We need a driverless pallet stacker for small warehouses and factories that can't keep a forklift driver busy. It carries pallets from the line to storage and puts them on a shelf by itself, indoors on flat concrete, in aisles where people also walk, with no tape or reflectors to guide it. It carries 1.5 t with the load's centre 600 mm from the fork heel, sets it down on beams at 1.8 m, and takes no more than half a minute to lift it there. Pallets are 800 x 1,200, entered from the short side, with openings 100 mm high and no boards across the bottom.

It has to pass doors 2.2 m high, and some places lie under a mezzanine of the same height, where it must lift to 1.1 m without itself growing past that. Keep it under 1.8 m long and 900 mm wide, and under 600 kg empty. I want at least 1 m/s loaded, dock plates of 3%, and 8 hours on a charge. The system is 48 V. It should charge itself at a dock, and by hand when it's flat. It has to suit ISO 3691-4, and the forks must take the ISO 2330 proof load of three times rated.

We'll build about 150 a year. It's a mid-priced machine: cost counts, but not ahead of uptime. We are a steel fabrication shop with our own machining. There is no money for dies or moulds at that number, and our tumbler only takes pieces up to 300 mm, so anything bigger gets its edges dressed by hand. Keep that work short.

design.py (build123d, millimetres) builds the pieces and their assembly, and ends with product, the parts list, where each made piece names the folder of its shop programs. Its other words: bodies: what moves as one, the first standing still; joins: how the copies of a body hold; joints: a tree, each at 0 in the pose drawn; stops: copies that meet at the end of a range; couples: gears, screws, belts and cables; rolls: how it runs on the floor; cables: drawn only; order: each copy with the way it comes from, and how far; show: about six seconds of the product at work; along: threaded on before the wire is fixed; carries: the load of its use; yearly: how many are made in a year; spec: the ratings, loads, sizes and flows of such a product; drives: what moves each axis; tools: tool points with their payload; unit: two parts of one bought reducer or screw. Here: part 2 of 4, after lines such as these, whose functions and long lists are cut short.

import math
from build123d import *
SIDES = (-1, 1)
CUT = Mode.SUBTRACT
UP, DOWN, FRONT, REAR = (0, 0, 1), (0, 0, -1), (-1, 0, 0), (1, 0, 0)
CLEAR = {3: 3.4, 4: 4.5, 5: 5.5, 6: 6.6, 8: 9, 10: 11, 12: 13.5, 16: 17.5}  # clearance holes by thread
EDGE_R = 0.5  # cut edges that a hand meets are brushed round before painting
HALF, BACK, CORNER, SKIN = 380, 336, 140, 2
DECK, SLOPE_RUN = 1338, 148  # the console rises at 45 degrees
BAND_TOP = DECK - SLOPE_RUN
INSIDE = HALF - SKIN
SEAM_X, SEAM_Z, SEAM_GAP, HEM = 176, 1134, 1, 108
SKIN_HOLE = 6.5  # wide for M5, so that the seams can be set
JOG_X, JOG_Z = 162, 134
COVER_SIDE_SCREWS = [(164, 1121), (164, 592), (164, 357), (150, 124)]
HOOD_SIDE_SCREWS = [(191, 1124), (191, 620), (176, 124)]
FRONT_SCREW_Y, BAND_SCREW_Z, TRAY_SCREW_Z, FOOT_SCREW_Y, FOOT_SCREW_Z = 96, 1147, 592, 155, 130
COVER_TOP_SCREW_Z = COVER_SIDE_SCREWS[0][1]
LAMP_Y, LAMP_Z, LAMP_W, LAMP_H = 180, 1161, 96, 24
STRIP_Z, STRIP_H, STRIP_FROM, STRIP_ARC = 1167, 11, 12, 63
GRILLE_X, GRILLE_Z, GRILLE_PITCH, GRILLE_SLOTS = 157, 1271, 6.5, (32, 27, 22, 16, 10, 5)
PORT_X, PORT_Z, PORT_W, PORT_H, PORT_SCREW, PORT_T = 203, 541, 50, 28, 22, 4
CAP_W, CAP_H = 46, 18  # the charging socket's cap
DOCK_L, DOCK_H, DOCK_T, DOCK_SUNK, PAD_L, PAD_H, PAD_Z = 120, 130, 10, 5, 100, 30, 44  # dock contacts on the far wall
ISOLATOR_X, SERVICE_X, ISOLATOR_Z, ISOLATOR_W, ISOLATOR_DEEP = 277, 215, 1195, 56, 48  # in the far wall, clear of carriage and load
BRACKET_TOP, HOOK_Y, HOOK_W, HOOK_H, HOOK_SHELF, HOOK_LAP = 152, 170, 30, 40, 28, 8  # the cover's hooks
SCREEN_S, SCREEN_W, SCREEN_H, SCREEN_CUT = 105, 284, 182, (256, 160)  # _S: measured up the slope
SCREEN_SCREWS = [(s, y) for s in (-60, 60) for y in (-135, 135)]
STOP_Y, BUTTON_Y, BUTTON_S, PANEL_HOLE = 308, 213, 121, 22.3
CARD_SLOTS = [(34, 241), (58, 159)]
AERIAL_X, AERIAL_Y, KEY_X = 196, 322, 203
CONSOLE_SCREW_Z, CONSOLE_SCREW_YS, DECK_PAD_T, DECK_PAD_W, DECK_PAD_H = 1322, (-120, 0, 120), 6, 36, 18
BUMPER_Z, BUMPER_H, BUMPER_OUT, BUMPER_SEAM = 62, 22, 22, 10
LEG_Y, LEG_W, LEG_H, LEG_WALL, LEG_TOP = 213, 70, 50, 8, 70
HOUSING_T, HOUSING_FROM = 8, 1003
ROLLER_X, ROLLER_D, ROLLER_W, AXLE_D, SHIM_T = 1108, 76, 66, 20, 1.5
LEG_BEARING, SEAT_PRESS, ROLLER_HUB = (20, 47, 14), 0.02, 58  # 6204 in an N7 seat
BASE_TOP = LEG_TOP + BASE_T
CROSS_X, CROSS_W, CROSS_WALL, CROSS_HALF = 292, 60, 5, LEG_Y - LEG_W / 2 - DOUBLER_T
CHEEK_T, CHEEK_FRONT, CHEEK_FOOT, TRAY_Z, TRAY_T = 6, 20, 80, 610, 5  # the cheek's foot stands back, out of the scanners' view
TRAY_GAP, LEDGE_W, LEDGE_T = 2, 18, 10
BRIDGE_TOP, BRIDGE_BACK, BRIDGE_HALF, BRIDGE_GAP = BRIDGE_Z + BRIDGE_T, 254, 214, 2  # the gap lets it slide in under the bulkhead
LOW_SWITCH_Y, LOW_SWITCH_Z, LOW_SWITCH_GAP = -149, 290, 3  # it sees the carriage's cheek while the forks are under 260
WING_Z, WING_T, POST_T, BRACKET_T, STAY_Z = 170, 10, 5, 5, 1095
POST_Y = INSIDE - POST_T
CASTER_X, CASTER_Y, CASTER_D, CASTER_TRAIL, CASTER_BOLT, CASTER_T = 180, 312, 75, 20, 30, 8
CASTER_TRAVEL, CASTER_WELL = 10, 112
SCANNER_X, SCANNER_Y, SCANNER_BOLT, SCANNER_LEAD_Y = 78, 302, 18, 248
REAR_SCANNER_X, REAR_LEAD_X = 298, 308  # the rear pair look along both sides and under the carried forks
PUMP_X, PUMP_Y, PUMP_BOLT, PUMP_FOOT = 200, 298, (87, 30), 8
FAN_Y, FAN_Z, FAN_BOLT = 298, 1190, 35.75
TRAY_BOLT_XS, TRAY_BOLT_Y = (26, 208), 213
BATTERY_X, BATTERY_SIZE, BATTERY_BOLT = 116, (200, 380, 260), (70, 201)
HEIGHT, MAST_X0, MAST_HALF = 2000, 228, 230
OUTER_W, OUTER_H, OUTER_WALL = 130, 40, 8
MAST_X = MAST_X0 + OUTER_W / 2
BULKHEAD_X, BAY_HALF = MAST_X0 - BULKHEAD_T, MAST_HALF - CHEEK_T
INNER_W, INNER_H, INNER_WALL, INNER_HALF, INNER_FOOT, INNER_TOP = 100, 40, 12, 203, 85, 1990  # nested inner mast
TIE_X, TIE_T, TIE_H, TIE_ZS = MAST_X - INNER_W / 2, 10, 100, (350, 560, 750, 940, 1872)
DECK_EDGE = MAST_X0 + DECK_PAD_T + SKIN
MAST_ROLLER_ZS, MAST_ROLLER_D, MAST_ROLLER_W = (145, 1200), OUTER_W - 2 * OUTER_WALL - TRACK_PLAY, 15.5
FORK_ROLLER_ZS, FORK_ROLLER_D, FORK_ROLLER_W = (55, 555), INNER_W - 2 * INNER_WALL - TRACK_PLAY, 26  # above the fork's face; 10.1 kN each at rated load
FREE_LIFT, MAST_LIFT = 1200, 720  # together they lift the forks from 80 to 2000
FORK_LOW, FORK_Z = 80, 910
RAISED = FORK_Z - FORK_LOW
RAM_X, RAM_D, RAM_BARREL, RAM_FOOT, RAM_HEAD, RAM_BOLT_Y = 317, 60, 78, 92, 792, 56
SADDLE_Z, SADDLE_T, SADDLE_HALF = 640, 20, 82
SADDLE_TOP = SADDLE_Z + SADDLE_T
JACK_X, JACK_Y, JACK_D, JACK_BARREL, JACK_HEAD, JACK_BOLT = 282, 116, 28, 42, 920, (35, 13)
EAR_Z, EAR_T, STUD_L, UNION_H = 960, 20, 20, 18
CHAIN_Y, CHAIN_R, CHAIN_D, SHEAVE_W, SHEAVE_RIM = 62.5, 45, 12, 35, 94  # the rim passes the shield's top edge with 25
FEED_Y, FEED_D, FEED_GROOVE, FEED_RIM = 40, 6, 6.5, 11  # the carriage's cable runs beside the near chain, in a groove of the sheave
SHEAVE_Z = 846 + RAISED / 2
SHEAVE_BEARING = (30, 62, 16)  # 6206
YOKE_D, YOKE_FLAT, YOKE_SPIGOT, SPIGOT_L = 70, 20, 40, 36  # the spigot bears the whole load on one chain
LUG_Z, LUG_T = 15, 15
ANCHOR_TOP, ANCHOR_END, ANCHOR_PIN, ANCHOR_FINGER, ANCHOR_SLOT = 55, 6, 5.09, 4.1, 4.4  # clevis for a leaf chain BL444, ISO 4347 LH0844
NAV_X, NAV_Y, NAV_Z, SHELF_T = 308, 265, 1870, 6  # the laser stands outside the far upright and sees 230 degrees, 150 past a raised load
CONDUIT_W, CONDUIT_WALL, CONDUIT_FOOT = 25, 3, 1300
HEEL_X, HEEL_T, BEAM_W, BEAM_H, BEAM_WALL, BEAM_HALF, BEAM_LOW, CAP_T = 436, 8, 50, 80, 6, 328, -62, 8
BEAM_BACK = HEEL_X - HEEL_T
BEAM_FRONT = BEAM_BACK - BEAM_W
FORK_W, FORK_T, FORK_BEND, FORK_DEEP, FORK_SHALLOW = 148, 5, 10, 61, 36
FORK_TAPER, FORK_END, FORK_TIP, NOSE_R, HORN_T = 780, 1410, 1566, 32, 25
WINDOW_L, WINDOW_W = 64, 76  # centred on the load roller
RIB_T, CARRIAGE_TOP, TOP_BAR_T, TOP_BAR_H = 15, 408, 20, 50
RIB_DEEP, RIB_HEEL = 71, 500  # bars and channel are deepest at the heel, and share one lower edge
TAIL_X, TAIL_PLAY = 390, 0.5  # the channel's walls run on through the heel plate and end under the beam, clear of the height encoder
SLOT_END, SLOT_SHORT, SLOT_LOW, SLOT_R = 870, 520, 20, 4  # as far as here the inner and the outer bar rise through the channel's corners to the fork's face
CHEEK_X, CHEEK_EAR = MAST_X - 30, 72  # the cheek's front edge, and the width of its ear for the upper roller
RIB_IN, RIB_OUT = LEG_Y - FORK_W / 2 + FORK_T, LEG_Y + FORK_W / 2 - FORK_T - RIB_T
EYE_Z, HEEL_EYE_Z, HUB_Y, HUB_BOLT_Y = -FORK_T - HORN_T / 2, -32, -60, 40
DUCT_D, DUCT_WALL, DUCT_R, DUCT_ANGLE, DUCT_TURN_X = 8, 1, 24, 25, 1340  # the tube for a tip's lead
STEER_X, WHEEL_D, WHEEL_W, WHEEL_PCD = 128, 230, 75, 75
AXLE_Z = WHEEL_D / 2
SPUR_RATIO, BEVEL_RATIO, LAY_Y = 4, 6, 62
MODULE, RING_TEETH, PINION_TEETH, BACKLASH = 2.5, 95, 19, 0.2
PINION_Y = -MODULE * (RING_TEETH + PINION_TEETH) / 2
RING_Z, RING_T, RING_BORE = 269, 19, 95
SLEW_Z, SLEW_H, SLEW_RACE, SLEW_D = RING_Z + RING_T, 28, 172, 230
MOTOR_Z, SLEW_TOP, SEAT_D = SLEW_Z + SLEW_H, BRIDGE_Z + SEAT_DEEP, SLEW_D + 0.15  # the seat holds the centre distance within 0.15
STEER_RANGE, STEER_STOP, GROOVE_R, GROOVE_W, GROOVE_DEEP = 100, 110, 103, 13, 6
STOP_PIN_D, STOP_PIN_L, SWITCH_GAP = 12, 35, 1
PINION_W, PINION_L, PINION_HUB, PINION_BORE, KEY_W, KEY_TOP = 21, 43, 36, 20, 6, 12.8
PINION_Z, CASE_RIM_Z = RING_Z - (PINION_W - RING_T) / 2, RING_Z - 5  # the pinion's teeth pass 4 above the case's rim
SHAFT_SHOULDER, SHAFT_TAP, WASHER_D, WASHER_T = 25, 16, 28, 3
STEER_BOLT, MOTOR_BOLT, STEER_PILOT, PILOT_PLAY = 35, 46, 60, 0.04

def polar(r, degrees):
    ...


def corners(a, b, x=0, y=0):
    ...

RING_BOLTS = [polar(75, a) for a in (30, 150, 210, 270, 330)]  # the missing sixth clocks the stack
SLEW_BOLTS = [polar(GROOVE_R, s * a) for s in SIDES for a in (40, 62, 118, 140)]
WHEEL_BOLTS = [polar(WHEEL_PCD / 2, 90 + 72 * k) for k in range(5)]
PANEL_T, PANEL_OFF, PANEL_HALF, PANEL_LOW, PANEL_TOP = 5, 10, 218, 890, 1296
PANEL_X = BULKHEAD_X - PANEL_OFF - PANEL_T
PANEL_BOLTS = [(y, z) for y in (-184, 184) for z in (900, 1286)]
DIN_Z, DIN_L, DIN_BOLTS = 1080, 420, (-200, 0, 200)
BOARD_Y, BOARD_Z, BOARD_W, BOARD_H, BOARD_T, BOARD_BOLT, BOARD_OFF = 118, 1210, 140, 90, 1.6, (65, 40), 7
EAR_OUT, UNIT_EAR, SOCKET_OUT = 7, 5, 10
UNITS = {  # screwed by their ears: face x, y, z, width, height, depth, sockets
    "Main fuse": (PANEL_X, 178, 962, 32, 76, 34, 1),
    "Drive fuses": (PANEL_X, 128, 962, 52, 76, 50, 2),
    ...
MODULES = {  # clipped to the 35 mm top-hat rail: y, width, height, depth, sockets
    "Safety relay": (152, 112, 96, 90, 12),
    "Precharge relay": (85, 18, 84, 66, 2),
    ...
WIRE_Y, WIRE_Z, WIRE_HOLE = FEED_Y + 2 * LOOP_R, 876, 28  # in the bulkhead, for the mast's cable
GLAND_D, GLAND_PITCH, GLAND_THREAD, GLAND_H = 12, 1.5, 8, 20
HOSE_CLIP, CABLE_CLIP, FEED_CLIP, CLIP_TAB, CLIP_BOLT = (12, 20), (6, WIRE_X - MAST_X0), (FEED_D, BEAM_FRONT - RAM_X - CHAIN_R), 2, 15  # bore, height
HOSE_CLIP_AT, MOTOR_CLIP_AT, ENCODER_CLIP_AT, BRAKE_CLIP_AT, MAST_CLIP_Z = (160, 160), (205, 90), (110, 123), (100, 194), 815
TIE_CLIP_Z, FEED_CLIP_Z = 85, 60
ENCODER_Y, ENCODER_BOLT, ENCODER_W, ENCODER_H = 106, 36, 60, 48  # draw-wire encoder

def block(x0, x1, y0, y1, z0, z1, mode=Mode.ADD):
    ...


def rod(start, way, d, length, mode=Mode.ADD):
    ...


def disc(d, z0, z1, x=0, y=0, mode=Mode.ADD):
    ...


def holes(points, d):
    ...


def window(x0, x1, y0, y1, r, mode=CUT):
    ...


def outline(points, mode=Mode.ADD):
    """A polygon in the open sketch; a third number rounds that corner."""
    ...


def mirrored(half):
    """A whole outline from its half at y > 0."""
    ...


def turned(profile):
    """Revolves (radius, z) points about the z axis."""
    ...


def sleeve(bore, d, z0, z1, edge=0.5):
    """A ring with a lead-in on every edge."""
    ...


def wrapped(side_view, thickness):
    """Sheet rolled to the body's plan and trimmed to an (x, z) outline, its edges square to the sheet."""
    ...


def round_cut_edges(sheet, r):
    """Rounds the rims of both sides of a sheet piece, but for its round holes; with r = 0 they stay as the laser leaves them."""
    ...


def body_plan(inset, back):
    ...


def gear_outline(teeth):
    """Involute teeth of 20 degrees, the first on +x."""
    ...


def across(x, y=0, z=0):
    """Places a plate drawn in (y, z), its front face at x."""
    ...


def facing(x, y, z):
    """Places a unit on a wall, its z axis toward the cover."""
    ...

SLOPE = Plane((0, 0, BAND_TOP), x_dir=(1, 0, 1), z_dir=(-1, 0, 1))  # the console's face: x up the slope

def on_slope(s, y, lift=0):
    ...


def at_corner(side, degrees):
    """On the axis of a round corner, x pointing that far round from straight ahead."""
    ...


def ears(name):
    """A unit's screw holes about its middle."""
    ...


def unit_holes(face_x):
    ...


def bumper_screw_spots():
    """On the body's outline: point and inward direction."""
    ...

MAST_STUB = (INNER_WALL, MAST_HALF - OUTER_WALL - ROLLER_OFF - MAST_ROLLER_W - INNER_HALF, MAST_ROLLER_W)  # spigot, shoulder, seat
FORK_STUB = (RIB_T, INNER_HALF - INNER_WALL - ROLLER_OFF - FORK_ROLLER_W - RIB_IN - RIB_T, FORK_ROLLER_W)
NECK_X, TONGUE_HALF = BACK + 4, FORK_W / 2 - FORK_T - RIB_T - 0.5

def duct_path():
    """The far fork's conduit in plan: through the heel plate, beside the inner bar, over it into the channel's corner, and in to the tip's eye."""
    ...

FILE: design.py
# Each wall is groove-welded to its bar along their lower edge, ground flush, and fillet-welded round its tail and the bar's toe.
# The weld to the heel plate is a hollow fillet of 12, its toe ground and needle-peened.
def make_fork(edge=EDGE_R):  # the near one; between the bars' slots its top runs on through the heel plate as a tongue, which is welded to the beam and along both bars
    out, inner = FORK_W / 2, FORK_W / 2 - FORK_T
    with BuildPart() as p:
        with BuildSketch(Plane.YZ.offset(HEEL_X)):
            outline([(-out, -RIB_DEEP), (-out, 0, FORK_BEND + FORK_T), (out, 0, FORK_BEND + FORK_T), (out, -RIB_DEEP),
                     (inner, -RIB_DEEP), (inner, -FORK_T, FORK_BEND), (-inner, -FORK_T, FORK_BEND), (-inner, -RIB_DEEP)])
        extrude(amount=FORK_END - HEEL_X)
        for s, end in zip(SIDES, (SLOT_SHORT, SLOT_END)):
            with BuildSketch():
                window(BEAM_BACK, end, s * TONGUE_HALF, s * FORK_W, SLOT_R, Mode.ADD)
            extrude(amount=-FORK_T - FORK_BEND, mode=CUT)
            with BuildSketch(Plane.XZ):
                window(BEAM_BACK, end, -SLOT_LOW, -FORK_T - 1, SLOT_R, Mode.ADD)
            extrude(amount=-s * FORK_W, mode=CUT)
        with BuildSketch():
            outline(mirrored([(BEAM_FRONT, TONGUE_HALF, 5), (HEEL_X, TONGUE_HALF)]))
        extrude(amount=-FORK_T)
        for s in SIDES:
            with BuildSketch(Plane.XZ.offset(s * inner)):
                outline([(TAIL_X, -SLOT_LOW, 5), (TAIL_X, -RIB_DEEP, 5), (HEEL_X, -RIB_DEEP), (HEEL_X, -SLOT_LOW)])
            extrude(amount=s * FORK_T)
        with BuildSketch(Plane.XZ):
            outline([(RIB_HEEL, -RIB_DEEP), (FORK_TAPER, -FORK_DEEP), (FORK_END, -FORK_SHALLOW), (FORK_END, -RIB_DEEP)])
        extrude(amount=FORK_W, both=True, mode=CUT)
        with BuildSketch():
            window(ROLLER_X - WINDOW_L / 2, ROLLER_X + WINDOW_L / 2, -WINDOW_W / 2, WINDOW_W / 2, 3, Mode.ADD)
        extrude(amount=-FORK_T, mode=CUT)
        round_cut_edges(p.part, edge)
    return p.part


def make_far_fork(edge=EDGE_R):
    return mirror(make_fork(edge), Plane.XZ)


def make_fork_conduit():  # holds a tip's lead clear of leg and pallet; turned over, it serves the near fork
    with BuildPart() as p:
        with BuildLine() as path:
            FilletPolyline(*duct_path(), radius=DUCT_R)
        with BuildSketch(Plane(duct_path()[0], z_dir=REAR)):
            Circle(DUCT_D / 2)
            Circle(DUCT_D / 2 - DUCT_WALL, mode=CUT)
        sweep(path=path.line)
    return p.part


def nose(half, length, r):
    """The tip's plan: two slants that run into an arc of radius r."""
    reach = length - r
    lean = math.atan2(half, reach) - math.asin(r / math.hypot(half, reach))
    point = half / math.tan(lean)
    return [(0, half), (point, 0, r), (0, -half)]


TIP_L, HORN_NOSE = FORK_TIP - FORK_END, 22


def make_fork_tip():
    with BuildPart() as p:
        with BuildSketch():
            outline(nose(FORK_W / 2 - 2, TIP_L, NOSE_R))
        extrude(amount=FORK_T)
    return p.part


def make_tip_horn():  # the rim under the tip
    with BuildPart() as p:
        with BuildSketch():
            outline(nose(FORK_W / 2, TIP_L, NOSE_R))
            outline(mirrored([(0, FORK_W / 2 - 16), (TIP_L - HORN_NOSE, 18, 4)]), CUT)
        extrude(amount=HORN_T)
        rod((TIP_L, 0, HORN_T / 2), FRONT, 12, HORN_NOSE, CUT)
    return p.part


# ================= load rollers and steering gears =================

AXLE_L, CENTRE_DEEP = LEG_W + 2 * HOUSING_T + 0.6, 3.5  # with room for the welded housing's scatter
AXLE_PROFILE = [(0, -3), (12.5, -3), (13, -2.5), (13, 0), (AXLE_D / 2 - 0.015, 0), (AXLE_D / 2 - 0.015, AXLE_L + 0.2), (9.5, AXLE_L + 0.2), (9.5, AXLE_L + 1.5),
                (AXLE_D / 2 - 0.015, AXLE_L + 1.5), (AXLE_D / 2 - 0.015, AXLE_L + 3), (AXLE_D / 2 - 1, AXLE_L + 4), (0, AXLE_L + 4)]  # DIN 471 groove
SPACER_BORE, SPACER_D, SPACER_L = AXLE_D + 0.5, 27, ROLLER_W - 2 * LEG_BEARING[2]


def make_roller_axle():
    with BuildPart() as p:
        turned(AXLE_PROFILE)
        with Locations((0, 0, AXLE_PROFILE[-1][1] - CENTRE_DEEP / 2)):
            Cone(0, CENTRE_DEEP * math.tan(math.radians(30)), CENTRE_DEEP, mode=CUT)  # for the tailstock
    return p.part


def make_roller_spacer():
    with BuildPart() as p:
        disc(SPACER_D, 0, SPACER_L)
        disc(SPACER_BORE, 0, SPACER_L, mode=CUT)
    return p.part


def make_roller_shim():
    with BuildPart() as p:
        with BuildSketch():
            Circle(SPACER_D / 2 + 0.5)
            holes([(0, 0)], SPACER_BORE)
        extrude(amount=SHIM_T)
    return p.part


GROOVE_END = STEER_STOP - math.degrees((GROOVE_W - STOP_PIN_D) / 2 / GROOVE_R)


def make_ring_gear():  # the stop pin runs in its groove and ends the steering at 110 degrees
    with BuildPart() as p:
        with BuildSketch():
            add(gear_outline(RING_TEETH))
            holes([(0, 0)], RING_BORE)
            holes(RING_BOLTS, CLEAR[8])
        extrude(amount=RING_T)
        with BuildSketch(Plane.XY.offset(RING_T)):
            SlotArc(Edge.make_three_point_arc(polar(GROOVE_R, 180 - GROOVE_END), (-GROOVE_R, 0), polar(GROOVE_R, 180 + GROOVE_END)), GROOVE_W)
        extrude(amount=-GROOVE_DEEP, mode=CUT)
    return p.part


def make_pinion():
    b = PINION_HUB / 2
    with BuildPart() as p:
        with BuildSketch():
            add(gear_outline(PINION_TEETH))
        extrude(amount=PINION_W)
        turned([(0, PINION_W), (b, PINION_W), (b, PINION_L - 1), (b - 1, PINION_L), (0, PINION_L)])
        disc(PINION_BORE, 0, PINION_L, mode=CUT)
        block(0, KEY_TOP, -KEY_W / 2, KEY_W / 2, 0, PINION_L, CUT)
    return p.part


def make_pinion_washer():  # under the shaft's end screw, it draws the pinion up against the shoulder
    with BuildPart() as p:
        with BuildSketch():
            Circle(WASHER_D / 2)
            holes([(0, 0)], CLEAR[6])
        extrude(amount=WASHER_T)
    return p.part


# ================= covers =================

def seam(gap):
    """The seam between cover and hood on a side, from the front to the hem; gap moves it into the cover."""
    return [(-5, SEAM_Z - gap), (SEAM_X - gap, SEAM_Z - gap, 8 - gap), (SEAM_X - gap, JOG_Z + 12 + gap / 2, 8), (JOG_X - gap, JOG_Z + gap / 2, 8), (JOG_X - gap, HEM)]


COVER_FRONT_SCREWS = [(s * y, z) for s in SIDES for y, z in ((FRONT_SCREW_Y, COVER_TOP_SCREW_Z), (FRONT_SCREW_Y, TRAY_SCREW_Z), (FOOT_SCREW_Y, FOOT_SCREW_Z))]


def skin_holes(on_front, on_sides):
    for y, z in on_front:
        rod((0, y, z), REAR, SKIN_HOLE, SKIN, CUT)
    for x, z in on_sides:
        rod((x, -HALF, z), (0, 1, 0), SKIN_HOLE, 2 * HALF, CUT)


def make_front_cover(edge=EDGE_R):
    with BuildPart() as p:
        wrapped([*seam(SEAM_GAP), (-5, HEM)], SKIN)
        skin_holes(COVER_FRONT_SCREWS, COVER_SIDE_SCREWS)
        round_cut_edges(p.part, edge)
    return p.part


def make_cover_hook():  # spot-welded in the cover: two stand on the brackets and two tuck up behind the band, so it stays when unscrewed
    with BuildPart() as p:
        with BuildSketch(Plane.XZ):
            outline([(0, HOOK_H), (0, 0, 2 * SKIN), (HOOK_SHELF, 0), (HOOK_SHELF, SKIN), (SKIN, SKIN, SKIN), (SKIN, HOOK_H)])
        extrude(amount=HOOK_W / 2, both=True)
    return p.part


def make_hood(edge=EDGE_R):  # the band and both side walls
    with BuildPart() as p:
        wrapped([*seam(0), (BACK, HEM), (BACK, DECK), (SLOPE_RUN, DECK), (-5, BAND_TOP - 5)], SKIN)
        skin_holes([(s * FRONT_SCREW_Y, BAND_SCREW_Z) for s in SIDES], HOOD_SIDE_SCREWS)
        with BuildSketch(Plane.YZ):
            with Locations(*[(s * LAMP_Y, LAMP_Z) for s in SIDES]):
                RectangleRounded(LAMP_W, LAMP_H, 2)
        extrude(amount=SKIN, mode=CUT)
        with BuildSketch(Plane.XZ):
            for k, length in enumerate(GRILLE_SLOTS):
                with Locations((GRILLE_X + k * GRILLE_PITCH, GRILLE_Z)):
                    SlotOverall(length, 2.5, rotation=90)
            window(SEAM_X - 4, PORT_X + PORT_W / 2, PORT_Z - PORT_H / 2, PORT_Z + PORT_H / 2, 3, Mode.ADD)
        extrude(amount=HALF, both=True, mode=CUT)
        for x in (ISOLATOR_X, SERVICE_X):
            rod((x, INSIDE, ISOLATOR_Z), (0, 1, 0), PANEL_HOLE, SKIN, CUT)
        rod((ISOLATOR_X, -HALF, ISOLATOR_Z), (0, 1, 0), PANEL_HOLE, SKIN, CUT)  # the legs' reset button
        for s in SIDES:
            rod((PORT_X, INSIDE, PORT_Z + s * PORT_SCREW), (0, 1, 0), SKIN_HOLE, SKIN, CUT)
            with Locations(at_corner(s, STRIP_FROM + STRIP_ARC / 2) * Pos(0, 0, STRIP_Z) * Rot(0, 0, -STRIP_ARC / 2)):
                add(sector(CORNER - 5, CORNER + 1, STRIP_H, STRIP_ARC), mode=CUT)
        round_cut_edges(p.part, edge)
    return p.part


def sector(inner, outer, height, degrees):
    """A piece of a ring about z, from +x round."""
    return Solid.revolve(Face(Wire.make_polygon([(inner, 0, -height / 2), (outer, 0, -height / 2), (outer, 0, height / 2), (inner, 0, height / 2)])), degrees, Axis.Z)


def make_console(edge=EDGE_R):  # slope, deck and the flange that is screwed to the bulkhead's pads
    gap, root2, lip = SKIN + SEAM_GAP, math.sqrt(2), CONSOLE_SCREW_Z - 12
    half, radius, flange, under = HALF - gap, CORNER - gap, MAST_HALF - OUTER_H - 8, SKIN / math.sqrt(2)
    with BuildPart() as p:
        with BuildSketch(Plane.XZ):
            outline([(gap, BAND_TOP + gap), (SLOPE_RUN, DECK, 2 * SKIN), (BACK, DECK), (BACK, DECK - SKIN),
                     (SLOPE_RUN + SKIN * (root2 - 1), DECK - SKIN, SKIN), (gap + under, BAND_TOP + gap - under)])
        extrude(amount=half, both=True)
        with BuildSketch(SLOPE):  # round corners, seen on the slope
            for s in SIDES:
                with Locations((CORNER * root2, s * (HALF - CORNER))):
                    Rectangle(2 * CORNER, 2 * CORNER, align=(Align.MAX, Align.MIN if s > 0 else Align.MAX))
                    Ellipse(radius * root2, radius, mode=CUT)
            with Locations((SCREEN_S, 0)):
                RectangleRounded(SCREEN_CUT[1], SCREEN_CUT[0], 3)
                with Locations(*SCREEN_SCREWS):
                    Circle(CLEAR[4] / 2)
            with Locations(*[(BUTTON_S, s * y) for s in SIDES for y in (STOP_Y, BUTTON_Y)]):
                Circle(PANEL_HOLE / 2)
            with Locations(*CARD_SLOTS):
                SlotOverall(24, 4)
        extrude(amount=SKIN + 1, both=True, mode=CUT)
        block(MAST_X0 - 6, BACK, -MAST_HALF - 2, MAST_HALF + 2, DECK - SKIN, DECK, CUT)
        block(NAV_X - CONDUIT_W / 2 - 2, BACK, MAST_HALF, MAST_HALF + CONDUIT_W + 2, DECK - SKIN, DECK, CUT)
        with BuildSketch(Plane.XZ):
            outline([(MAST_X0 - 6, DECK), (DECK_EDGE, DECK, 2 * SKIN), (DECK_EDGE, lip), (DECK_EDGE - SKIN, lip), (DECK_EDGE - SKIN, DECK - SKIN, SKIN), (MAST_X0 - 6, DECK - SKIN)])
        extrude(amount=flange, both=True)
        for y in CONSOLE_SCREW_YS:
            rod((DECK_EDGE, y, CONSOLE_SCREW_Z), FRONT, 5.5, SKIN, CUT)
        for s in SIDES:
            disc(8.4, DECK - SKIN, DECK, AERIAL_X, s * AERIAL_Y, CUT)
        disc(PANEL_HOLE, DECK - SKIN, DECK, KEY_X, 0, CUT)
        round_cut_edges(p.part, edge)
    return p.part


def make_seam_strip():  # joins the cover's top edge to the band
    with BuildPart() as p:
        with BuildSketch():
            window(-FRONT_SCREW_Y - 16, FRONT_SCREW_Y + 16, COVER_TOP_SCREW_Z - 12, BAND_SCREW_Z + 12, 4, Mode.ADD)
            holes([(s * FRONT_SCREW_Y, z) for s in SIDES for z in (COVER_TOP_SCREW_Z, BAND_SCREW_Z)], 5)
        extrude(amount=POST_T)
    return p.part


def make_battery_tray():
    t, low, half, start = TRAY_T, TRAY_Z - 34, BAY_HALF - TRAY_GAP, 18
    with BuildPart() as p:
        block(start, BULKHEAD_X - 4, -half, half, TRAY_Z - t, TRAY_Z)
        with BuildSketch(Plane.XZ):
            outline([(start, TRAY_Z), (SKIN, TRAY_Z, 2 * t), (SKIN, low), (SKIN + t, low), (SKIN + t, TRAY_Z - t, t), (start, TRAY_Z - t)])
        extrude(amount=half - 20, both=True)
        for s in SIDES:
            rod((SKIN, s * FRONT_SCREW_Y, TRAY_SCREW_Z), REAR, 5, t, CUT)
        with BuildSketch(Plane.XY.offset(TRAY_Z)):
            window(50, 172, -100, 100, 15, Mode.ADD)
            with Locations(*[(x, s * TRAY_BOLT_Y) for x in TRAY_BOLT_XS for s in SIDES]):
                Circle(SKIN_HOLE / 2)
            with Locations(*corners(*BATTERY_BOLT, BATTERY_X)):
                Circle(5 / 2)
            with Locations((MOTOR_CLIP_AT[0] - CLIP_BOLT, MOTOR_CLIP_AT[1]), (ENCODER_CLIP_AT[0], ENCODER_CLIP_AT[1] + CLIP_BOLT), (BRAKE_CLIP_AT[0], BRAKE_CLIP_AT[1] - CLIP_BOLT)):
                Circle(4 / 2)
        extrude(amount=-t, mode=CUT)
    return p.part


def make_electrical_plate():
    with BuildPart() as p:
        with BuildSketch():
            window(-PANEL_HALF, PANEL_HALF, PANEL_LOW, PANEL_TOP, 5, Mode.ADD)
            holes(PANEL_BOLTS, CLEAR[4])
            holes(unit_holes(PANEL_X) + [(y, DIN_Z) for y in DIN_BOLTS], 4)
            holes(corners(*BOARD_BOLT, BOARD_Y, BOARD_Z), 4.2)
        extrude(amount=PANEL_T)
    return p.part


def make_interface_board():
    with BuildPart() as p:
        with BuildSketch():
            Rectangle(BOARD_W, BOARD_H)
            holes(corners(*BOARD_BOLT), 3.2)
        extrude(amount=BOARD_T)
    return p.part


# ================= bought: standard parts =================

HEADS = {"ISO4762": {3: (5.5, 3, 2.5), 4: (7, 4, 3), 5: (8.5, 5, 4), 6: (10, 6, 5), 8: (13, 8, 6), 10: (16, 10, 8)},
         "ISO7380": {4: (7.6, 2.2, 2.5), 5: (9.5, 2.75, 3), 6: (10.5, 3.3, 4)}}  # across, high, key


def hexagon(flats, z0, z1, mode=Mode.ADD):
    with BuildSketch(Plane.XY.offset(z0)) as section:
        RegularPolygon(flats / 2, 6, major_radius=False)
    extrude(section.sketch, z1 - z0, mode=mode)


def make_screw(standard, d, length):
    r, tip = d / 2, min(0.12 * d, 0.6)
    with BuildPart() as p:
        shank = [(0, -length), (r - tip, -length), (r, tip - length), (r, 0)]
        if standard == "ISO4026":
            turned([*shank, (0, 0)])
            hexagon(r, -0.5 * d, 0, CUT)
        else:
            head, high, key = HEADS[standard][d]
            crown = [(head / 2, 0.9 * high), (0.45 * head, high)] if standard == "ISO4762" else [(head / 2, 0.15 * high), (0.45 * head, 0.4 * high), (0.36 * head, 0.75 * high), (0.24 * head, high)]
            turned([*shank, (head / 2, 0), *crown, (0, high)])
            hexagon(key, 0.45 * high, high, CUT)
    return p.part


def make_nut(d, flats, high):
    with BuildPart() as p:
        hexagon(flats, 0, high)
        disc(d, 0, high, mode=CUT)
    return p.part


def make_bearing_ring(sizes, outer):
    bore, d, width = sizes
    race = bore + 0.32 * (d - bore)
    with BuildPart() as p:
        if outer:
            sleeve(race + 0.1, d, 0, width, 0.3)
            disc(d - 7, 0, 0.3, mode=CUT)
            disc(d - 7, width - 0.3, width, mode=CUT)
        else:
            sleeve(bore, race, 0, width, 0.3)
    return p.part


def make_circlip(groove, d, t):
    with BuildPart() as p:
        disc(d, 0, t)
        disc(groove, 0, t, mode=CUT)
        block(0, d, -1.5, 1.5, 0, t, CUT)
    return p.part


def make_dowel():
    r, edge = STOP_PIN_D / 2, STOP_PIN_D / 10
    with BuildPart() as p:
        turned([(0, 0), (r - edge, 0), (r, edge), (r, STOP_PIN_L - edge), (r - edge, STOP_PIN_L), (0, STOP_PIN_L)])
    return p.part


def make_pillar():
    with BuildPart() as p:
        hexagon(7, 0, PANEL_OFF)
        disc(4, -5, 0)
        disc(4, 2, PANEL_OFF, mode=CUT)
    return p.part


def make_standoff():
    with BuildPart() as p:
        disc(4.2, 0, PANEL_T + BOARD_OFF)
        disc(3, 0, PANEL_T + BOARD_OFF, mode=CUT)
    return p.part


# ================= bought: wheels and drive =================

def make_load_roller():
    half = ROLLER_W / 2
    with BuildPart() as p:
        turned([(ROLLER_HUB / 2, -half), (ROLLER_D / 2, -half, 4), (ROLLER_D / 2, half, 4), (ROLLER_HUB / 2, half)])
    return p.part


def make_roller_hub():
    seat, half = (LEG_BEARING[1] - SEAT_PRESS) / 2, ROLLER_W / 2
    side = [(seat - 3, half - LEG_BEARING[2]), (seat, half - LEG_BEARING[2]), (seat, half - 0.5), (seat + 0.5, half), (ROLLER_HUB / 2, half)]
    with BuildPart() as p:
        turned([*side, *[(q[0], -q[1], *q[2:]) for q in side[::-1]]])
    return p.part


CASTER_CROWN = 112


def make_caster_plate():
    with BuildPart() as p:
        with BuildSketch(Plane.XY.offset(WING_Z)):
            RectangleRounded(80, 80, 8)
            holes(corners(CASTER_BOLT, CASTER_BOLT), CLEAR[8])
        extrude(amount=-CASTER_T)
        disc(60, CASTER_CROWN + CASTER_TRAVEL, WING_Z - CASTER_T)  # spring housing
        disc(20.1, CASTER_CROWN, 150, mode=CUT)
        disc(30.1, 140, 150.1, mode=CUT)
    return p.part

def make_caster_fork():
    axle = CASTER_D / 2
    with BuildPart() as p:
        disc(60, 96, CASTER_CROWN)
        disc(20, CASTER_CROWN, 140.05)
        disc(30, 140.05, 150)
        with BuildSketch(Plane.XZ):
            outline([(-20, 98), (CASTER_TRAIL - 14, axle - 12, 10), (CASTER_TRAIL + 12, axle - 12, 10), (20, 98)])
        extrude(amount=20.5, both=True)
        block(-40, 40, -16.5, 16.5, 0, 96, CUT)
        rod((CASTER_TRAIL, -22, axle), (0, 1, 0), 12, 44)
    return p.part


def make_caster_wheel():
    with BuildPart() as p:
        turned([(6.05, -16.3), (CASTER_D / 2, -16.3, 6), (CASTER_D / 2, 16.3, 6), (6.05, 16.3)])
    return p.part


def make_drive_wheel():
    r, half = WHEEL_D / 2, WHEEL_W / 2
    with BuildPart() as p:
        turned([(20, -2), (80, -2, 5), (87, -half), (r, -half, 8), (r, half, 8), (87, half), (80, 8, 5), (20, 8)])
        for x, y in WHEEL_BOLTS:
            disc(CLEAR[10], -2, 8, x, y, CUT)
    return p.part


SPUR_Z, SPUR_W, SPUR_R = 243, 17, LAY_Y / (SPUR_RATIO + 1)
CROWN_R = 57


def make_gearbox_case():
    with BuildPart() as p:
        disc(236, WHEEL_D + 5, CASE_RIM_Z)
        disc(200, CASE_RIM_Z, RING_Z)  # the ring gear's seat
        disc(RING_BORE - PILOT_PLAY, RING_Z, MOTOR_Z - 4)
        block(-38, 38, 42, 86, AXLE_Z, WHEEL_D + 6)
        rod((0, 42, AXLE_Z), (0, 1, 0), 132, 50)
        disc(2 * SPUR_R * SPUR_RATIO + 3, SPUR_Z - 0.1, SPUR_Z + SPUR_W + 0.1, 0, LAY_Y, CUT)
        disc(30.1, SPUR_Z - 0.1, MOTOR_Z - 6.9, mode=CUT)
        disc(26, MOTOR_Z - 7, MOTOR_Z, mode=CUT)
        disc(25.1, AXLE_Z + 30, SPUR_Z, 0, LAY_Y, CUT)
        rod((0, 50, AXLE_Z), (0, 1, 0), 2 * CROWN_R + 4, 34.1, CUT)
        rod((0, 42, AXLE_Z), (0, 1, 0), 45.1, 8, CUT)
        for x, y in RING_BOLTS:
            disc(8, RING_Z - 16, RING_Z, x, y, CUT)
    return p.part


def make_gearbox_input():
    with BuildPart() as p:
        disc(2 * SPUR_R - 0.6, SPUR_Z, SPUR_Z + SPUR_W + 1)
        disc(30, SPUR_Z + SPUR_W + 1, MOTOR_Z - 7)
        disc(19, 280, MOTOR_Z, mode=CUT)
        block(0, 12.3, -3, 3, 280, MOTOR_Z, CUT)
    return p.part


def make_gearbox_layshaft():
    with BuildPart() as p:
        disc(2 * SPUR_R * SPUR_RATIO, SPUR_Z, SPUR_Z + SPUR_W)
        disc(25, AXLE_Z + CROWN_R + 3, SPUR_Z)
        disc(2 * CROWN_R / BEVEL_RATIO, AXLE_Z + 36, AXLE_Z + CROWN_R + 3)
    return p.part


def make_gearbox_output():
    with BuildPart() as p:
        crown = LAY_Y + CROWN_R / BEVEL_RATIO + 0.5
        turned([(0, 0), (19, 0), (19.95, 1), (19.95, 8), (50, 8), (50, 22), (28, 22), (28, 41.9), (22.5, 41.9), (22.5, crown), (CROWN_R, crown), (CROWN_R, 84), (0, 84)])
        for x, y in WHEEL_BOLTS:
            disc(10, 8, 22, x, y, CUT)
    return p.part


def make_slewing_inner():
    with BuildPart() as p:
        sleeve(RING_BORE, SLEW_RACE, 0, SLEW_H)
        disc(SLEW_RACE + 8, 11, 19)  # the crossed rollers
        disc(RING_BORE, 11, 19, mode=CUT)
        for x, y in RING_BOLTS:
            disc(CLEAR[8], 0, SLEW_H, x, y, CUT)
            disc(14, SLEW_H - 9, SLEW_H, x, y, CUT)
        for x, y in corners(MOTOR_BOLT, MOTOR_BOLT):
            disc(8, SLEW_H - 18, SLEW_H, x, y, CUT)
    return p.part


def make_slewing_outer():
    top = SLEW_TOP - SLEW_Z
    with BuildPart() as p:
        sleeve(SLEW_RACE + 0.2, SLEW_D - PILOT_PLAY, top - SLEW_H, top)
        disc(SLEW_RACE + 8.1, 10.95, 19.05, mode=CUT)
        for x, y in SLEW_BOLTS:
            disc(8, 0, top, x, y, CUT)
        disc(STOP_PIN_D - 0.02, 0, top, -GROOVE_R, 0, CUT)  # dowel hole
        disc(CLEAR[8], 0, top, 0, GROOVE_R, CUT)
    return p.part


MOTOR_L, BRAKE_D, BRAKE_L, ENCODER_L, TAIL_BOLT = 180, 116, 50, 28, 40
BRAKE_HUB, BRAKE_HUB_L, BRAKE_DISC = 32, 22, (70, 4, 10)  # the disc: across, from, to


def make_traction_stator():
    with BuildPart() as p:
        with BuildSketch():
            RectangleRounded(110, 110, 8)
            holes(corners(MOTOR_BOLT, MOTOR_BOLT), CLEAR[8])
        extrude(amount=12)
        with BuildSketch(Plane.XY.offset(12)):
            RegularPolygon(53, 8, major_radius=False, rotation=22.5)
        extrude(amount=MOTOR_L - 12)
        disc(RING_BORE - 0.1, -3, 0)
        block(-82, -53, -18, 18, MOTOR_L - 50, MOTOR_L - 10)  # plug
        disc(19.1, -3, MOTOR_L, mode=CUT)
        disc(61, 24, MOTOR_L - 24, mode=CUT)
        for s in SIDES:
            disc(5, MOTOR_L - 12, MOTOR_L, 0, s * TAIL_BOLT, CUT)
    return p.part


def make_traction_rotor():
    with BuildPart() as p:
        disc(18.98, -34, MOTOR_L + BRAKE_L + ENCODER_L - 8)
        disc(60, 24.1, MOTOR_L - 24.1)
        for z0, z1 in ((-32, -8), (MOTOR_L + 3, MOTOR_L + BRAKE_HUB_L - 1)):
            block(0, 12, -2.99, 2.99, z0, z1)  # DIN 6885 keys, 6 x 6, for gearbox and brake
    return p.part


def make_brake():
    with BuildPart() as p:
        sleeve(19.2, BRAKE_D, 0, BRAKE_L, 1)
        disc(BRAKE_HUB + 1, 0, BRAKE_HUB_L + 1, mode=CUT)
        disc(BRAKE_DISC[0] + 1, BRAKE_DISC[1] - 0.1, BRAKE_DISC[2] + 0.1, mode=CUT)
        for s in SIDES:
            disc(CLEAR[5], 0, BRAKE_L, 0, s * TAIL_BOLT, CUT)
            disc(3, BRAKE_L - 10, BRAKE_L, s * 33, 0, CUT)
    return p.part


def make_brake_disc():  # with its hub, 19 H7 and a DIN 6885 keyway
    with BuildPart() as p:
        disc(BRAKE_HUB, 2, BRAKE_HUB_L)
        disc(*BRAKE_DISC)
        disc(19, 0, BRAKE_HUB_L, mode=CUT)
        block(0, 12.3, -3, 3, 0, BRAKE_HUB_L, CUT)
    return p.part


def make_encoder():
    with BuildPart() as p:
        with BuildSketch():
            SlotOverall(76, 14)
            holes([(s * 33, 0) for s in SIDES], CLEAR[3])
        extrude(amount=2)
        disc(56, 0, ENCODER_L)
        disc(19.2, 0, ENCODER_L - 6, mode=CUT)
    return p.part


STEER_MOTOR_L = 226


def make_steering_motor():
    with BuildPart() as p:
        with BuildSketch():
            RectangleRounded(82, 82, 5)
            holes(corners(STEER_BOLT, STEER_BOLT), CLEAR[6])
        extrude(amount=10)
        sleeve(SHAFT_SHOULDER + 0.1, STEER_PILOT - PILOT_PLAY, -10, 2, 1)
        disc(80, 10, 100)  # planetary gearbox
        with BuildSketch(Plane.XY.offset(100)):
            RectangleRounded(60, 60, 8)
        extrude(amount=STEER_MOTOR_L - 130)
        disc(56, STEER_MOTOR_L - 30, STEER_MOTOR_L)  # absolute encoder
        block(-44, -30, -12, 12, 160, 190)  # plug
        disc(SHAFT_SHOULDER + 0.1, -12, 40, mode=CUT)
        disc(40.1, 19.95, 40.05, mode=CUT)
    return p.part


SHAFT_END = PINION_Z + 1 - BRIDGE_TOP  # 1 short of the pinion's face, so that the washer clamps


def make_steering_shaft():
    shoulder = PINION_Z + PINION_L - BRIDGE_TOP
    with BuildPart() as p:
        disc(PINION_BORE - 0.02, SHAFT_END, shoulder)
        disc(SHAFT_SHOULDER, shoulder, 20)
        disc(40, 20, 40)
        block(0, KEY_TOP - 0.3, 0.01 - KEY_W / 2, KEY_W / 2 - 0.01, SHAFT_END + 2, SHAFT_END + 38)  # DIN 6885 key
        disc(6, SHAFT_END, SHAFT_END + SHAFT_TAP, mode=CUT)  # DIN 332 centre hole, M6
    return p.part


# ================= bought: hydraulics =================

def bore_out(plunger, foot, stroke, head):
    """The oil room, in which the plunger's 30 mm stop collar travels, and the gland."""
    disc(plunger + 6, foot, foot + stroke + 30, mode=CUT)
    disc(plunger + 0.1, foot, head, mode=CUT)


def make_free_lift_barrel():
    with BuildPart() as p:
        disc(RAM_BARREL, RAM_FOOT, RAM_HEAD)
        with BuildSketch(Plane.XY.offset(SADDLE_TOP)):
            Circle(RAM_BARREL / 2 + 8)
            SlotOverall(2 * RAM_BOLT_Y + 24, 24, rotation=90)
            holes([(0, s * RAM_BOLT_Y) for s in SIDES], CLEAR[8])
        extrude(amount=15)
        rod((0, 0, SADDLE_TOP + 60), (0, 1, 0), 22, RAM_BARREL / 2 + 6)  # G1/4 port with burst valve
        bore_out(RAM_D, RAM_FOOT + 20, FREE_LIFT / 2, RAM_HEAD)
    return p.part


def make_free_lift_plunger():
    foot, top, spigot = RAM_FOOT + 20 + RAISED / 2, SHEAVE_Z - YOKE_FLAT, (YOKE_SPIGOT - PILOT_PLAY) / 2
    with BuildPart() as p:
        disc(RAM_D, foot, top)
        disc(RAM_D + 5.9, foot, foot + 30)
        turned([(0, top), (spigot, top), (spigot, top + SPIGOT_L - 1), (spigot - 1, top + SPIGOT_L), (0, top + SPIGOT_L)])
        disc(RAM_D - 16, foot + 20, top - 30, mode=CUT)
    return p.part


JACK_BOTTOM = BASE_TOP + 30


def make_side_barrel():
    with BuildPart() as p:
        block(-25, 25, -25, 25, BASE_TOP, BASE_TOP + 40)  # foot with G1/4 ports and burst valve
        block(25, JACK_BOLT[0] + 10, -25, 25, BASE_TOP, BASE_TOP + 12)
        disc(JACK_BARREL, BASE_TOP + 40, JACK_HEAD)
        bore_out(JACK_D, JACK_BOTTOM, MAST_LIFT, JACK_HEAD)
        for s in SIDES:
            disc(CLEAR[8], BASE_TOP, BASE_TOP + 12, JACK_BOLT[0], s * JACK_BOLT[1], CUT)
    return p.part


def make_side_plunger():  # drilled through: the far one feeds the free-lift cylinder, the near one is capped
    with BuildPart() as p:
        disc(JACK_D, JACK_BOTTOM, EAR_Z)
        disc(JACK_D + 5.9, JACK_BOTTOM, JACK_BOTTOM + 30)
        disc(16, EAR_Z, EAR_Z + EAR_T + STUD_L)
        disc(7, JACK_BOTTOM, EAR_Z + EAR_T + STUD_L, mode=CUT)
    return p.part


def make_union(open_end):  # M16 x 1.5 with a 24 degree cone
    with BuildPart() as p:
        hexagon(19, 0, UNION_H)
        disc(16, 0, STUD_L / 2, mode=CUT)
        if open_end:
            disc(5, 0, UNION_H, mode=CUT)
    return p.part


def make_chain_anchor():
    with BuildPart() as p:
        disc(12, -42, 24)
        with BuildSketch(Plane.XZ):
            outline([(-9, 24), (9, 24), (9, ANCHOR_TOP, 8), (-9, ANCHOR_TOP, 8)])
        extrude(amount=11, both=True)
        for s in SIDES:
            block(-9, 9, s * ANCHOR_FINGER / 2, s * (ANCHOR_FINGER / 2 + ANCHOR_SLOT), 36, ANCHOR_TOP, CUT)
        rod((0, -13, ANCHOR_TOP - ANCHOR_END), (0, 1, 0), ANCHOR_PIN, 26)
    return p.part


TANK_H, MANIFOLD_H = 262, 66


def make_power_unit():
    top = TANK_H + MANIFOLD_H
    with BuildPart() as p:
        with BuildSketch():
            with Locations(*[(0, s * PUMP_BOLT[1]) for s in SIDES]):
                RectangleRounded(2 * PUMP_BOLT[0] + 20, 22, 6)  # two foot rails
            holes(corners(*PUMP_BOLT), CLEAR[8])
        extrude(amount=PUMP_FOOT)
        with BuildSketch():
            RectangleRounded(150, 124, 14)  # 4 litre tank
        extrude(amount=TANK_H)
        block(-45, 55, -50, 50, TANK_H, top)  # manifold with pump, check and relief valves
        disc(110, top, top + 200, 10, -4)  # motor
        disc(22, TANK_H, TANK_H + 22, -60, 44)  # filler
        rod((-45, 16, TANK_H + 42), FRONT, 32, 50)  # coil of the lowering valve
        rod((-45, -28, TANK_H + 24), FRONT, 20, 10)  # G1/4 pressure port
        rod((-45, -28, TANK_H + 54), FRONT, 20, 40)  # the load's transmitter, behind the check valve
        block(-58, -40, -24, 16, top + 150, top + 180)  # motor terminals
    return p.part


# ================= bought: electrics =================

def socket_spots(w, h, count):
    """Two rows of sockets on a unit's face."""
    return [((k + 0.5) * w / count - w / 2, v * h / 4) for v in (1, -1) for k in range(count)]


def sockets(w, h, depth, count):
    for u, v in socket_spots(w, h, count):
        wide = min(w / count - 4, 20) / 2
        block(u - wide, u + wide, v - 7, v + 7, depth, depth + SOCKET_OUT)


def make_unit(name):
    w, h, depth, count = UNITS[name][3:]
    with BuildPart() as p:
        with BuildSketch():
            RectangleRounded(w, h, 3)
        extrude(amount=depth)
        with BuildSketch():
            with Locations(*ears(name)):
                RectangleRounded(2 * EAR_OUT + 1, 2 * EAR_OUT + 1, 2)
            holes(ears(name), CLEAR[4])
        extrude(amount=UNIT_EAR)
        sockets(w, h, depth, count)
        if w > 90:
            for k in range(1, 5):  # cooling fins
                for s in SIDES:
                    block(s * (w / 2 - 5), s * w / 2, -h / 2, h / 2, 2 + 6 * k, 5 + 6 * k, CUT)
    return p.part


def make_din_rail():  # EN 60715 top hat, 35 x 7.5
    with BuildPart() as p:
        with BuildSketch(Plane.YZ):
            half = [(13.5, 0), (13.5, 6.5), (17.5, 6.5), (17.5, 7.5), (12.5, 7.5), (12.5, 1)]
            outline([*half, *[(-y, z) for y, z in half[::-1]]])
        extrude(amount=DIN_L / 2, both=True)
        for y in DIN_BOLTS:
            disc(CLEAR[4], 0, 1, y, 0, CUT)
    return p.part


def make_module(name):  # its sprung foot hooks behind the rail's lips
    w, h, depth, count = MODULES[name][1:]
    with BuildPart() as p:
        block(-w / 2, w / 2, -h / 2, h / 2, 4, depth)
        block(-w / 2, w / 2, -17.5, 17.5, 6.5, 7.5, CUT)
        block(-w / 2, w / 2, -16.9, 16.9, 4, 6.5, CUT)
        sockets(w, h, depth, count)
    return p.part


def make_battery():
    x, y, z = BATTERY_SIZE
    with BuildPart() as p:
        with BuildSketch():
            RectangleRounded(x, y, 6)
        extrude(amount=z)
        with BuildSketch():
            RectangleRounded(2 * BATTERY_BOLT[0] + 30, 2 * BATTERY_BOLT[1] + 12, 4)
            holes(corners(*BATTERY_BOLT), CLEAR[5])
        extrude(amount=4)
        block(-85, -45, 110, 170, z, z + 24)  # SB175 plug
        block(-85, -65, -150, -130, z, z + 12)  # management socket
        for s in SIDES:
            block(-x / 2, 14 - x / 2, s * 40, s * 140, z - 70, z - 42, CUT)  # grips
    return p.part


def make_scanner():  # foot at z = 0
    with BuildPart() as p:
        with BuildSketch():
            RectangleRounded(60, 60, 6)
        extrude(amount=54)
        turned([(0, 54), (28, 54), (23, 86, 3), (0, 86)])
        for s in SIDES:
            disc(4, 0, 10, s * SCANNER_BOLT, 0, CUT)
    return p.part


def make_barrel_sensor(d, length):  # face at z = 0
    with BuildPart() as p:
        disc(d, -length, 0)
        disc(d - 2, -length - 8, -length)
    return p.part


def make_sensor_hub():
    with BuildPart() as p:
        with BuildSketch():
            RectangleRounded(30, 2 * HUB_BOLT_Y + 14, 4)
            holes([(0, s * HUB_BOLT_Y) for s in SIDES], CLEAR[4])
        extrude(amount=4)
        block(-15, 15, 8 - HUB_BOLT_Y, HUB_BOLT_Y - 8, 4, 30)
    return p.part


def make_height_encoder():  # its wire is hooked to the carriage's top bar
    with BuildPart() as p:
        block(-ENCODER_W / 2, ENCODER_W / 2, -ENCODER_H / 2, ENCODER_H / 2, 0, ENCODER_W)
        with BuildSketch():
            RectangleRounded(2 * ENCODER_BOLT + 12, 14, 3)
            holes([(s * ENCODER_BOLT, 0) for s in SIDES], CLEAR[4])
        extrude(amount=4)
    return p.part


def make_touchscreen():
    with BuildPart() as p:
        with BuildSketch():
            RectangleRounded(SCREEN_H, SCREEN_W, 5)
        extrude(amount=6)
        chamfer(p.edges().group_by(Axis.Z)[-1], 2)
        with BuildSketch(Plane.XY.offset(6)):
            Rectangle(SCREEN_H - 36, SCREEN_W - 48)
        extrude(amount=-0.8, mode=CUT)
        with BuildSketch():
            RectangleRounded(SCREEN_CUT[1] - 1, SCREEN_CUT[0] - 1, 3)
        extrude(amount=-30)
        for s, y in SCREEN_SCREWS:
            disc(4, 0, 5, s, y, CUT)
    return p.part


def barrel_22(depth):
    disc(22, -14, 0)  # M22 x 1.5
    disc(20, -depth, -14)


def make_stop_body():
    with BuildPart() as p:
        barrel_22(42)
        disc(28, 0, 8)
    return p.part


def make_stop_head():
    with BuildPart() as p:
        turned([(0, 8), (13, 8), (20, 24, 2), (19, 30, 3), (0, 32)])
    return p.part


def make_push_button():
    with BuildPart() as p:
        barrel_22(34)
        turned([(0, 0), (12.5, 0), (12.5, 1), (11.5, 2), (8.5, 2), (8.5, 1.4), (8, 1.4), (8, 2), (0, 2)])
    return p.part


def make_key_switch():
    with BuildPart() as p:
        barrel_22(32)
        turned([(0, 0), (22, 0), (22, 1.5), (19, 1.5), (19, 0.7), (10, 0.7), (10, 3), (0, 3)])
        block(-1, 1, -5, 5, 0.5, 3, CUT)
    return p.part


def make_isolator():  # its neck passes the hood's wall, whose inner face is z = 0
    with BuildPart() as p:
        with BuildSketch():
            RectangleRounded(ISOLATOR_W, ISOLATOR_W, 8)
        extrude(amount=-ISOLATOR_DEEP)
        disc(22, 0, 12)  # M22 x 1.5
        block(-3, 3, -9, 9, 12, 22)  # key
    return p.part


def make_service_socket():
    with BuildPart() as p:
        barrel_22(30)
        disc(27, 0, 4)
        block(-6, 6, -4, 4, -12, 4, CUT)  # RJ45
    return p.part


def make_clip(d, high):  # the cable runs along x
    with BuildPart() as p:
        block(-6, 6, -d / 2, CLIP_BOLT + 6, 0, CLIP_TAB)
        block(-6, 6, -d / 2, d / 2, 0, high)
        rod((-6, 0, high), REAR, d + 4, 12)
        rod((-6, 0, high), REAR, d, 12, CUT)
        disc(CLEAR[4], 0, CLIP_TAB, 0, CLIP_BOLT, CUT)
    return p.part


def make_grommet(hole, t):
    seat = hole / 2
    side = [(seat - 2.5, t / 2 + 2), (seat + 2.5, t / 2 + 1), (seat + 2.5, t / 2), (seat, t / 2)]
    with BuildPart() as p:
        turned([*side, *[(r, -z) for r, z in side[::-1]]])
    return p.part


def make_gland():
    with BuildPart() as p:
        disc(GLAND_D, -GLAND_THREAD, 0)
        hexagon(15, 0, 14)
        turned([(0, 14), (7, 14), (7, GLAND_H, 3), (0, GLAND_H)])
        disc(FEED_D, -GLAND_THREAD, GLAND_H, mode=CUT)
    return p.part


def make_conduit_bush():
    inside = CONDUIT_W - 2 * CONDUIT_WALL
    with BuildPart() as p:
        with BuildSketch():
            RectangleRounded(inside, inside, 1)
        extrude(amount=12)
        with BuildSketch():
            RectangleRounded(CONDUIT_W - 1, CONDUIT_W - 1, 4)
        extrude(amount=-3)
        disc(14, -3, 12, mode=CUT)
    return p.part


def make_aerial():
    with BuildPart() as p:
        disc(10, 0, 37)
        disc(8, -12, 0)
        rod((0, 0, 37), REAR, 10, 114)
        with Locations((0, 0, 37)):
            Sphere(5.4)
    return p.part


def make_lamp():
    with BuildPart() as p:
        with BuildSketch():
            RectangleRounded(LAMP_W - 0.6, LAMP_H - 0.6, 2)
        extrude(amount=0.5)  # the lens lies back in its window
        block(-LAMP_W / 2 - 5, LAMP_W / 2 + 5, -LAMP_H / 2 - 5, LAMP_H / 2 + 5, -14, 0)
    return p.part


def make_light_strip():
    with BuildPart() as p:
        add(sector(CORNER - SKIN, CORNER, STRIP_H - 0.6, STRIP_ARC - 4), rotation=(0, 0, 2 - STRIP_ARC / 2))
        add(sector(CORNER - SKIN - 5, CORNER - SKIN, STRIP_H + 12, STRIP_ARC + 4), rotation=(0, 0, -2 - STRIP_ARC / 2))
    return p.part


def make_speaker():
    with BuildPart() as p:
        turned([(22, 0), (28, 0), (28, 4), (16, 14), (16, 24), (0, 24), (0, 8), (8, 8)])
    return p.part


def make_fan():
    with BuildPart() as p:
        with BuildSketch():
            RectangleRounded(80, 80, 4)
            holes([(0, 0)], 76)
            Circle(17)
            Rectangle(78, 4)
            holes(corners(FAN_BOLT, FAN_BOLT), 4)
        extrude(amount=25)
        with BuildSketch(Plane.XY.offset(6)):
            with PolarLocations(26, 7):
                Rectangle(21, 9, rotation=20)
        extrude(amount=12)
    return p.part


POLE_FROM, POLE_TO, POLE_H = 4, 19, 16


def port_body(z0, z1):
    with BuildSketch(Plane.XY.offset(z0)) as section:
        RectangleRounded(PORT_W - 1, PORT_H - 1, 3)
    extrude(section.sketch, z1 - z0)


def make_charge_socket():  # its flange, on z = 0, lies behind the post
    with BuildPart() as p:
        with BuildSketch():
            RectangleRounded(PORT_W + 6, 2 * PORT_SCREW + 12, 3)
            holes([(0, s * PORT_SCREW) for s in SIDES], CLEAR[4])
        extrude(amount=-PORT_T)
        port_body(-16, POST_T)
        for s in SIDES:
            block(s * POLE_FROM, s * POLE_TO, -POLE_H / 2, POLE_H / 2, POST_T - 12, POST_T, CUT)
            disc(3, POST_T - 12, POST_T, 0, s * POLE_H / 4, CUT)  # pilot contact
    return p.part


def make_socket_cap():  # flush with the wall; the gap round three of its sides takes a fingernail
    with BuildPart() as p:
        with BuildSketch(Plane.XY.offset(POST_T)):
            window(-PORT_W / 2 - 1, CAP_W - PORT_W / 2 - 1, -CAP_H / 2, CAP_H / 2, 2, Mode.ADD)
        extrude(amount=SKIN)
        for s in SIDES:
            block(s * POLE_FROM, s * POLE_TO, -POLE_H / 2, POLE_H / 2, POST_T - 6, POST_T)
    return p.part


DOCK_X = (DOCK_L - PORT_W) / 2


def make_charge_contacts():  # on the wall's outer face, z = 0; the pads lie one above the other, long in the way that the truck stops
    pad = make_charge_pad()
    with BuildPart() as p:
        with BuildSketch():
            with Locations((DOCK_X, 0)):
                RectangleRounded(DOCK_L, DOCK_H, 6)
        extrude(amount=DOCK_T)
        chamfer(p.edges().group_by(Axis.Z)[-1], 3)
        port_body(-23, 0)
        for s in SIDES:
            with Locations((DOCK_X, s * PAD_Z, DOCK_T)):
                add(pad, mode=CUT)
            disc(CLEAR[4], 0, DOCK_T, 0, s * PORT_SCREW, CUT)
            disc(8, DOCK_T - DOCK_SUNK, DOCK_T, 0, s * PORT_SCREW, CUT)
    return p.part


def make_charge_pad():  # moulded into the block by its foot
    with BuildPart() as p:
        block(-PAD_L / 2, PAD_L / 2, -PAD_H / 2, PAD_H / 2, -3, 1)
        chamfer(p.edges().group_by(Axis.Z)[-1], 0.8)
        block(-PAD_L / 2 - 2, PAD_L / 2 + 2, -PAD_H / 2 - 2, PAD_H / 2 + 2, -5, -3)
    return p.part


def make_bumper():
    with BuildPart() as p:
        with BuildSketch(Plane.XY.offset(BUMPER_Z)):
            outline(body_plan(-BUMPER_OUT, BACK - 4))
            outline(body_plan(0, BACK), CUT)
        extrude(amount=BUMPER_H)
        rim = [e for e in p.edges() if abs(e.tangent_at().Z) < 0.5 and math.hypot(min(e.center().X - CORNER, 0), max(abs(e.center().Y) - HALF + CORNER, 0)) > CORNER + BUMPER_OUT - 1]
        fillet(rim, 5)
        with BuildSketch(Plane.XY.offset(BUMPER_Z + BUMPER_H)):  # the seam between rubber and carrier
            outline(body_plan(-BUMPER_SEAM - 1.5, BACK))
            outline(body_plan(-BUMPER_SEAM, BACK + 1), CUT)
        extrude(amount=-1.5, mode=CUT)
        for point, way in bumper_screw_spots():
            rod(point, -Vector(way), 4, 10, CUT)
    return p.part


# ================= where everything stands =================

def along_y(x, y, z, way=1):
    return Location(Plane((x, y, z), x_dir=REAR, z_dir=(0, way, 0)))


def lengthwise(y, z, x):
    """Places a box section that runs across the truck, its x axis up."""
    return Location(Plane((x, y, z), x_dir=UP, z_dir=(0, 1, 0)))


def rail(half, z, side):
    return Pos(MAST_X, side * half, z) * Rot(0, 0, 90 + 90 * side)


def port(side):
    return along_y(PORT_X, side * POST_Y, PORT_Z, side)


STEER, STEER_MOTOR = Pos(STEER_X, 0, 0), Pos(STEER_X, PINION_Y, BRIDGE_TOP)
AXLE = along_y(STEER_X, 0, AXLE_Z)
MOTOR = Pos(STEER_X, 0, MOTOR_Z)
BRAKE = MOTOR * Pos(0, 0, MOTOR_L)
PINION = Pos(STEER_X, PINION_Y, PINION_Z) * Rot(0, 0, 180)
BOARD = facing(PANEL_X - BOARD_OFF, BOARD_Y, BOARD_Z)
ENCODER = across(CROSS_X + CROSS_W / 2, ENCODER_Y, LEG_TOP - LEG_H / 2)
HUB = Pos(BEAM_BACK - BEAM_W / 2, HUB_Y, FORK_Z) * Rot(180, 0, 0)
PUMP = Pos(PUMP_X, PUMP_Y, WING_Z + WING_T)
SPEAKER = along_y(GRILLE_X + 16, -INSIDE, GRILLE_Z - 4)
ANCHORS = [(RAM_X - CHAIN_R, s * CHAIN_Y, SADDLE_TOP, SADDLE_T) for s in SIDES] + [(RAM_X + CHAIN_R, s * CHAIN_Y, FORK_Z + LUG_Z + LUG_T, LUG_T) for s in SIDES]
LEG_FACES = (LEG_Y - LEG_W / 2, LEG_Y + LEG_W / 2)
ROLLERS = [along_y(ROLLER_X, s * LEG_Y, ROLLER_D / 2, -s) for s in SIDES]
SHEAVES = [along_y(RAM_X, s * CHAIN_Y, SHEAVE_Z, s) for s in SIDES]
CASTERS = [Pos(CASTER_X, s * CASTER_Y, 0) for s in SIDES]
MAST_STUBS = [along_y(MAST_X, s * INNER_HALF, z, s) for s in SIDES for z in MAST_ROLLER_ZS]
FORK_STUBS = [along_y(MAST_X, s * (RIB_IN + RIB_T), FORK_Z + z, s) for s in SIDES for z in FORK_ROLLER_ZS]
STOPS, BUTTONS = ([on_slope(BUTTON_S, s * y) for s in SIDES] for y in (STOP_Y, BUTTON_Y))
KEY = Pos(KEY_X, 0, DECK)
ISOLATOR, SERVICE = along_y(ISOLATOR_X, INSIDE, ISOLATOR_Z), along_y(SERVICE_X, HALF, ISOLATOR_Z)
LEG_RESET = along_y(ISOLATOR_X, -HALF, ISOLATOR_Z, -1)  # in the near wall, in sight of the floor between the legs
DOCK = along_y(PORT_X, HALF, PORT_Z)
SCANNERS = [(x, s * SCANNER_Y) for x in (SCANNER_X, REAR_SCANNER_X) for s in SIDES]
LOW_SWITCH = (CHEEK_X - LOW_SWITCH_GAP, LOW_SWITCH_Y, LOW_SWITCH_Z)
MAST_GUIDES, FORK_GUIDES = [q * Pos(0, 0, MAST_STUB[1]) for q in MAST_STUBS], [q * Pos(0, 0, FORK_STUB[1]) for q in FORK_STUBS]
HOSE_CLIPS = [Pos(*HOSE_CLIP_AT, BASE_TOP) * Rot(0, 0, 180), Location(Plane((*MOTOR_CLIP_AT, TRAY_Z - TRAY_T), x_dir=(0, -1, 0), z_dir=DOWN))]
CABLE_CLIPS = [Location(Plane((MAST_X0, -WIRE_Y, MAST_CLIP_Z), x_dir=DOWN, z_dir=REAR)), Location(Plane((TIE_X, -FEED_Y, TIE_ZS[0] + TIE_CLIP_Z), x_dir=DOWN, z_dir=FRONT)),
               *[Location(Plane((*spot, TRAY_Z - TRAY_T), x_dir=way, z_dir=DOWN)) for spot, way in ((ENCODER_CLIP_AT, FRONT), (BRAKE_CLIP_AT, REAR))]]
BEAM_CLIP = Location(Plane((BEAM_FRONT, -FEED_Y, FORK_Z + FEED_CLIP_Z), x_dir=UP, z_dir=FRONT))
UNIONS = [Pos(JACK_X, s * JACK_Y, EAR_Z + EAR_T + STUD_L / 2) for s in SIDES]
LEG_BEARINGS = [r * Pos(0, 0, z) for r in ROLLERS for z in (-ROLLER_W / 2, ROLLER_W / 2 - LEG_BEARING[2])]
SHEAVE_BEARINGS = [r * Pos(0, 0, z) for r in SHEAVES for z in (-SHEAVE_W / 2, SHEAVE_W / 2 - SHEAVE_BEARING[2])]
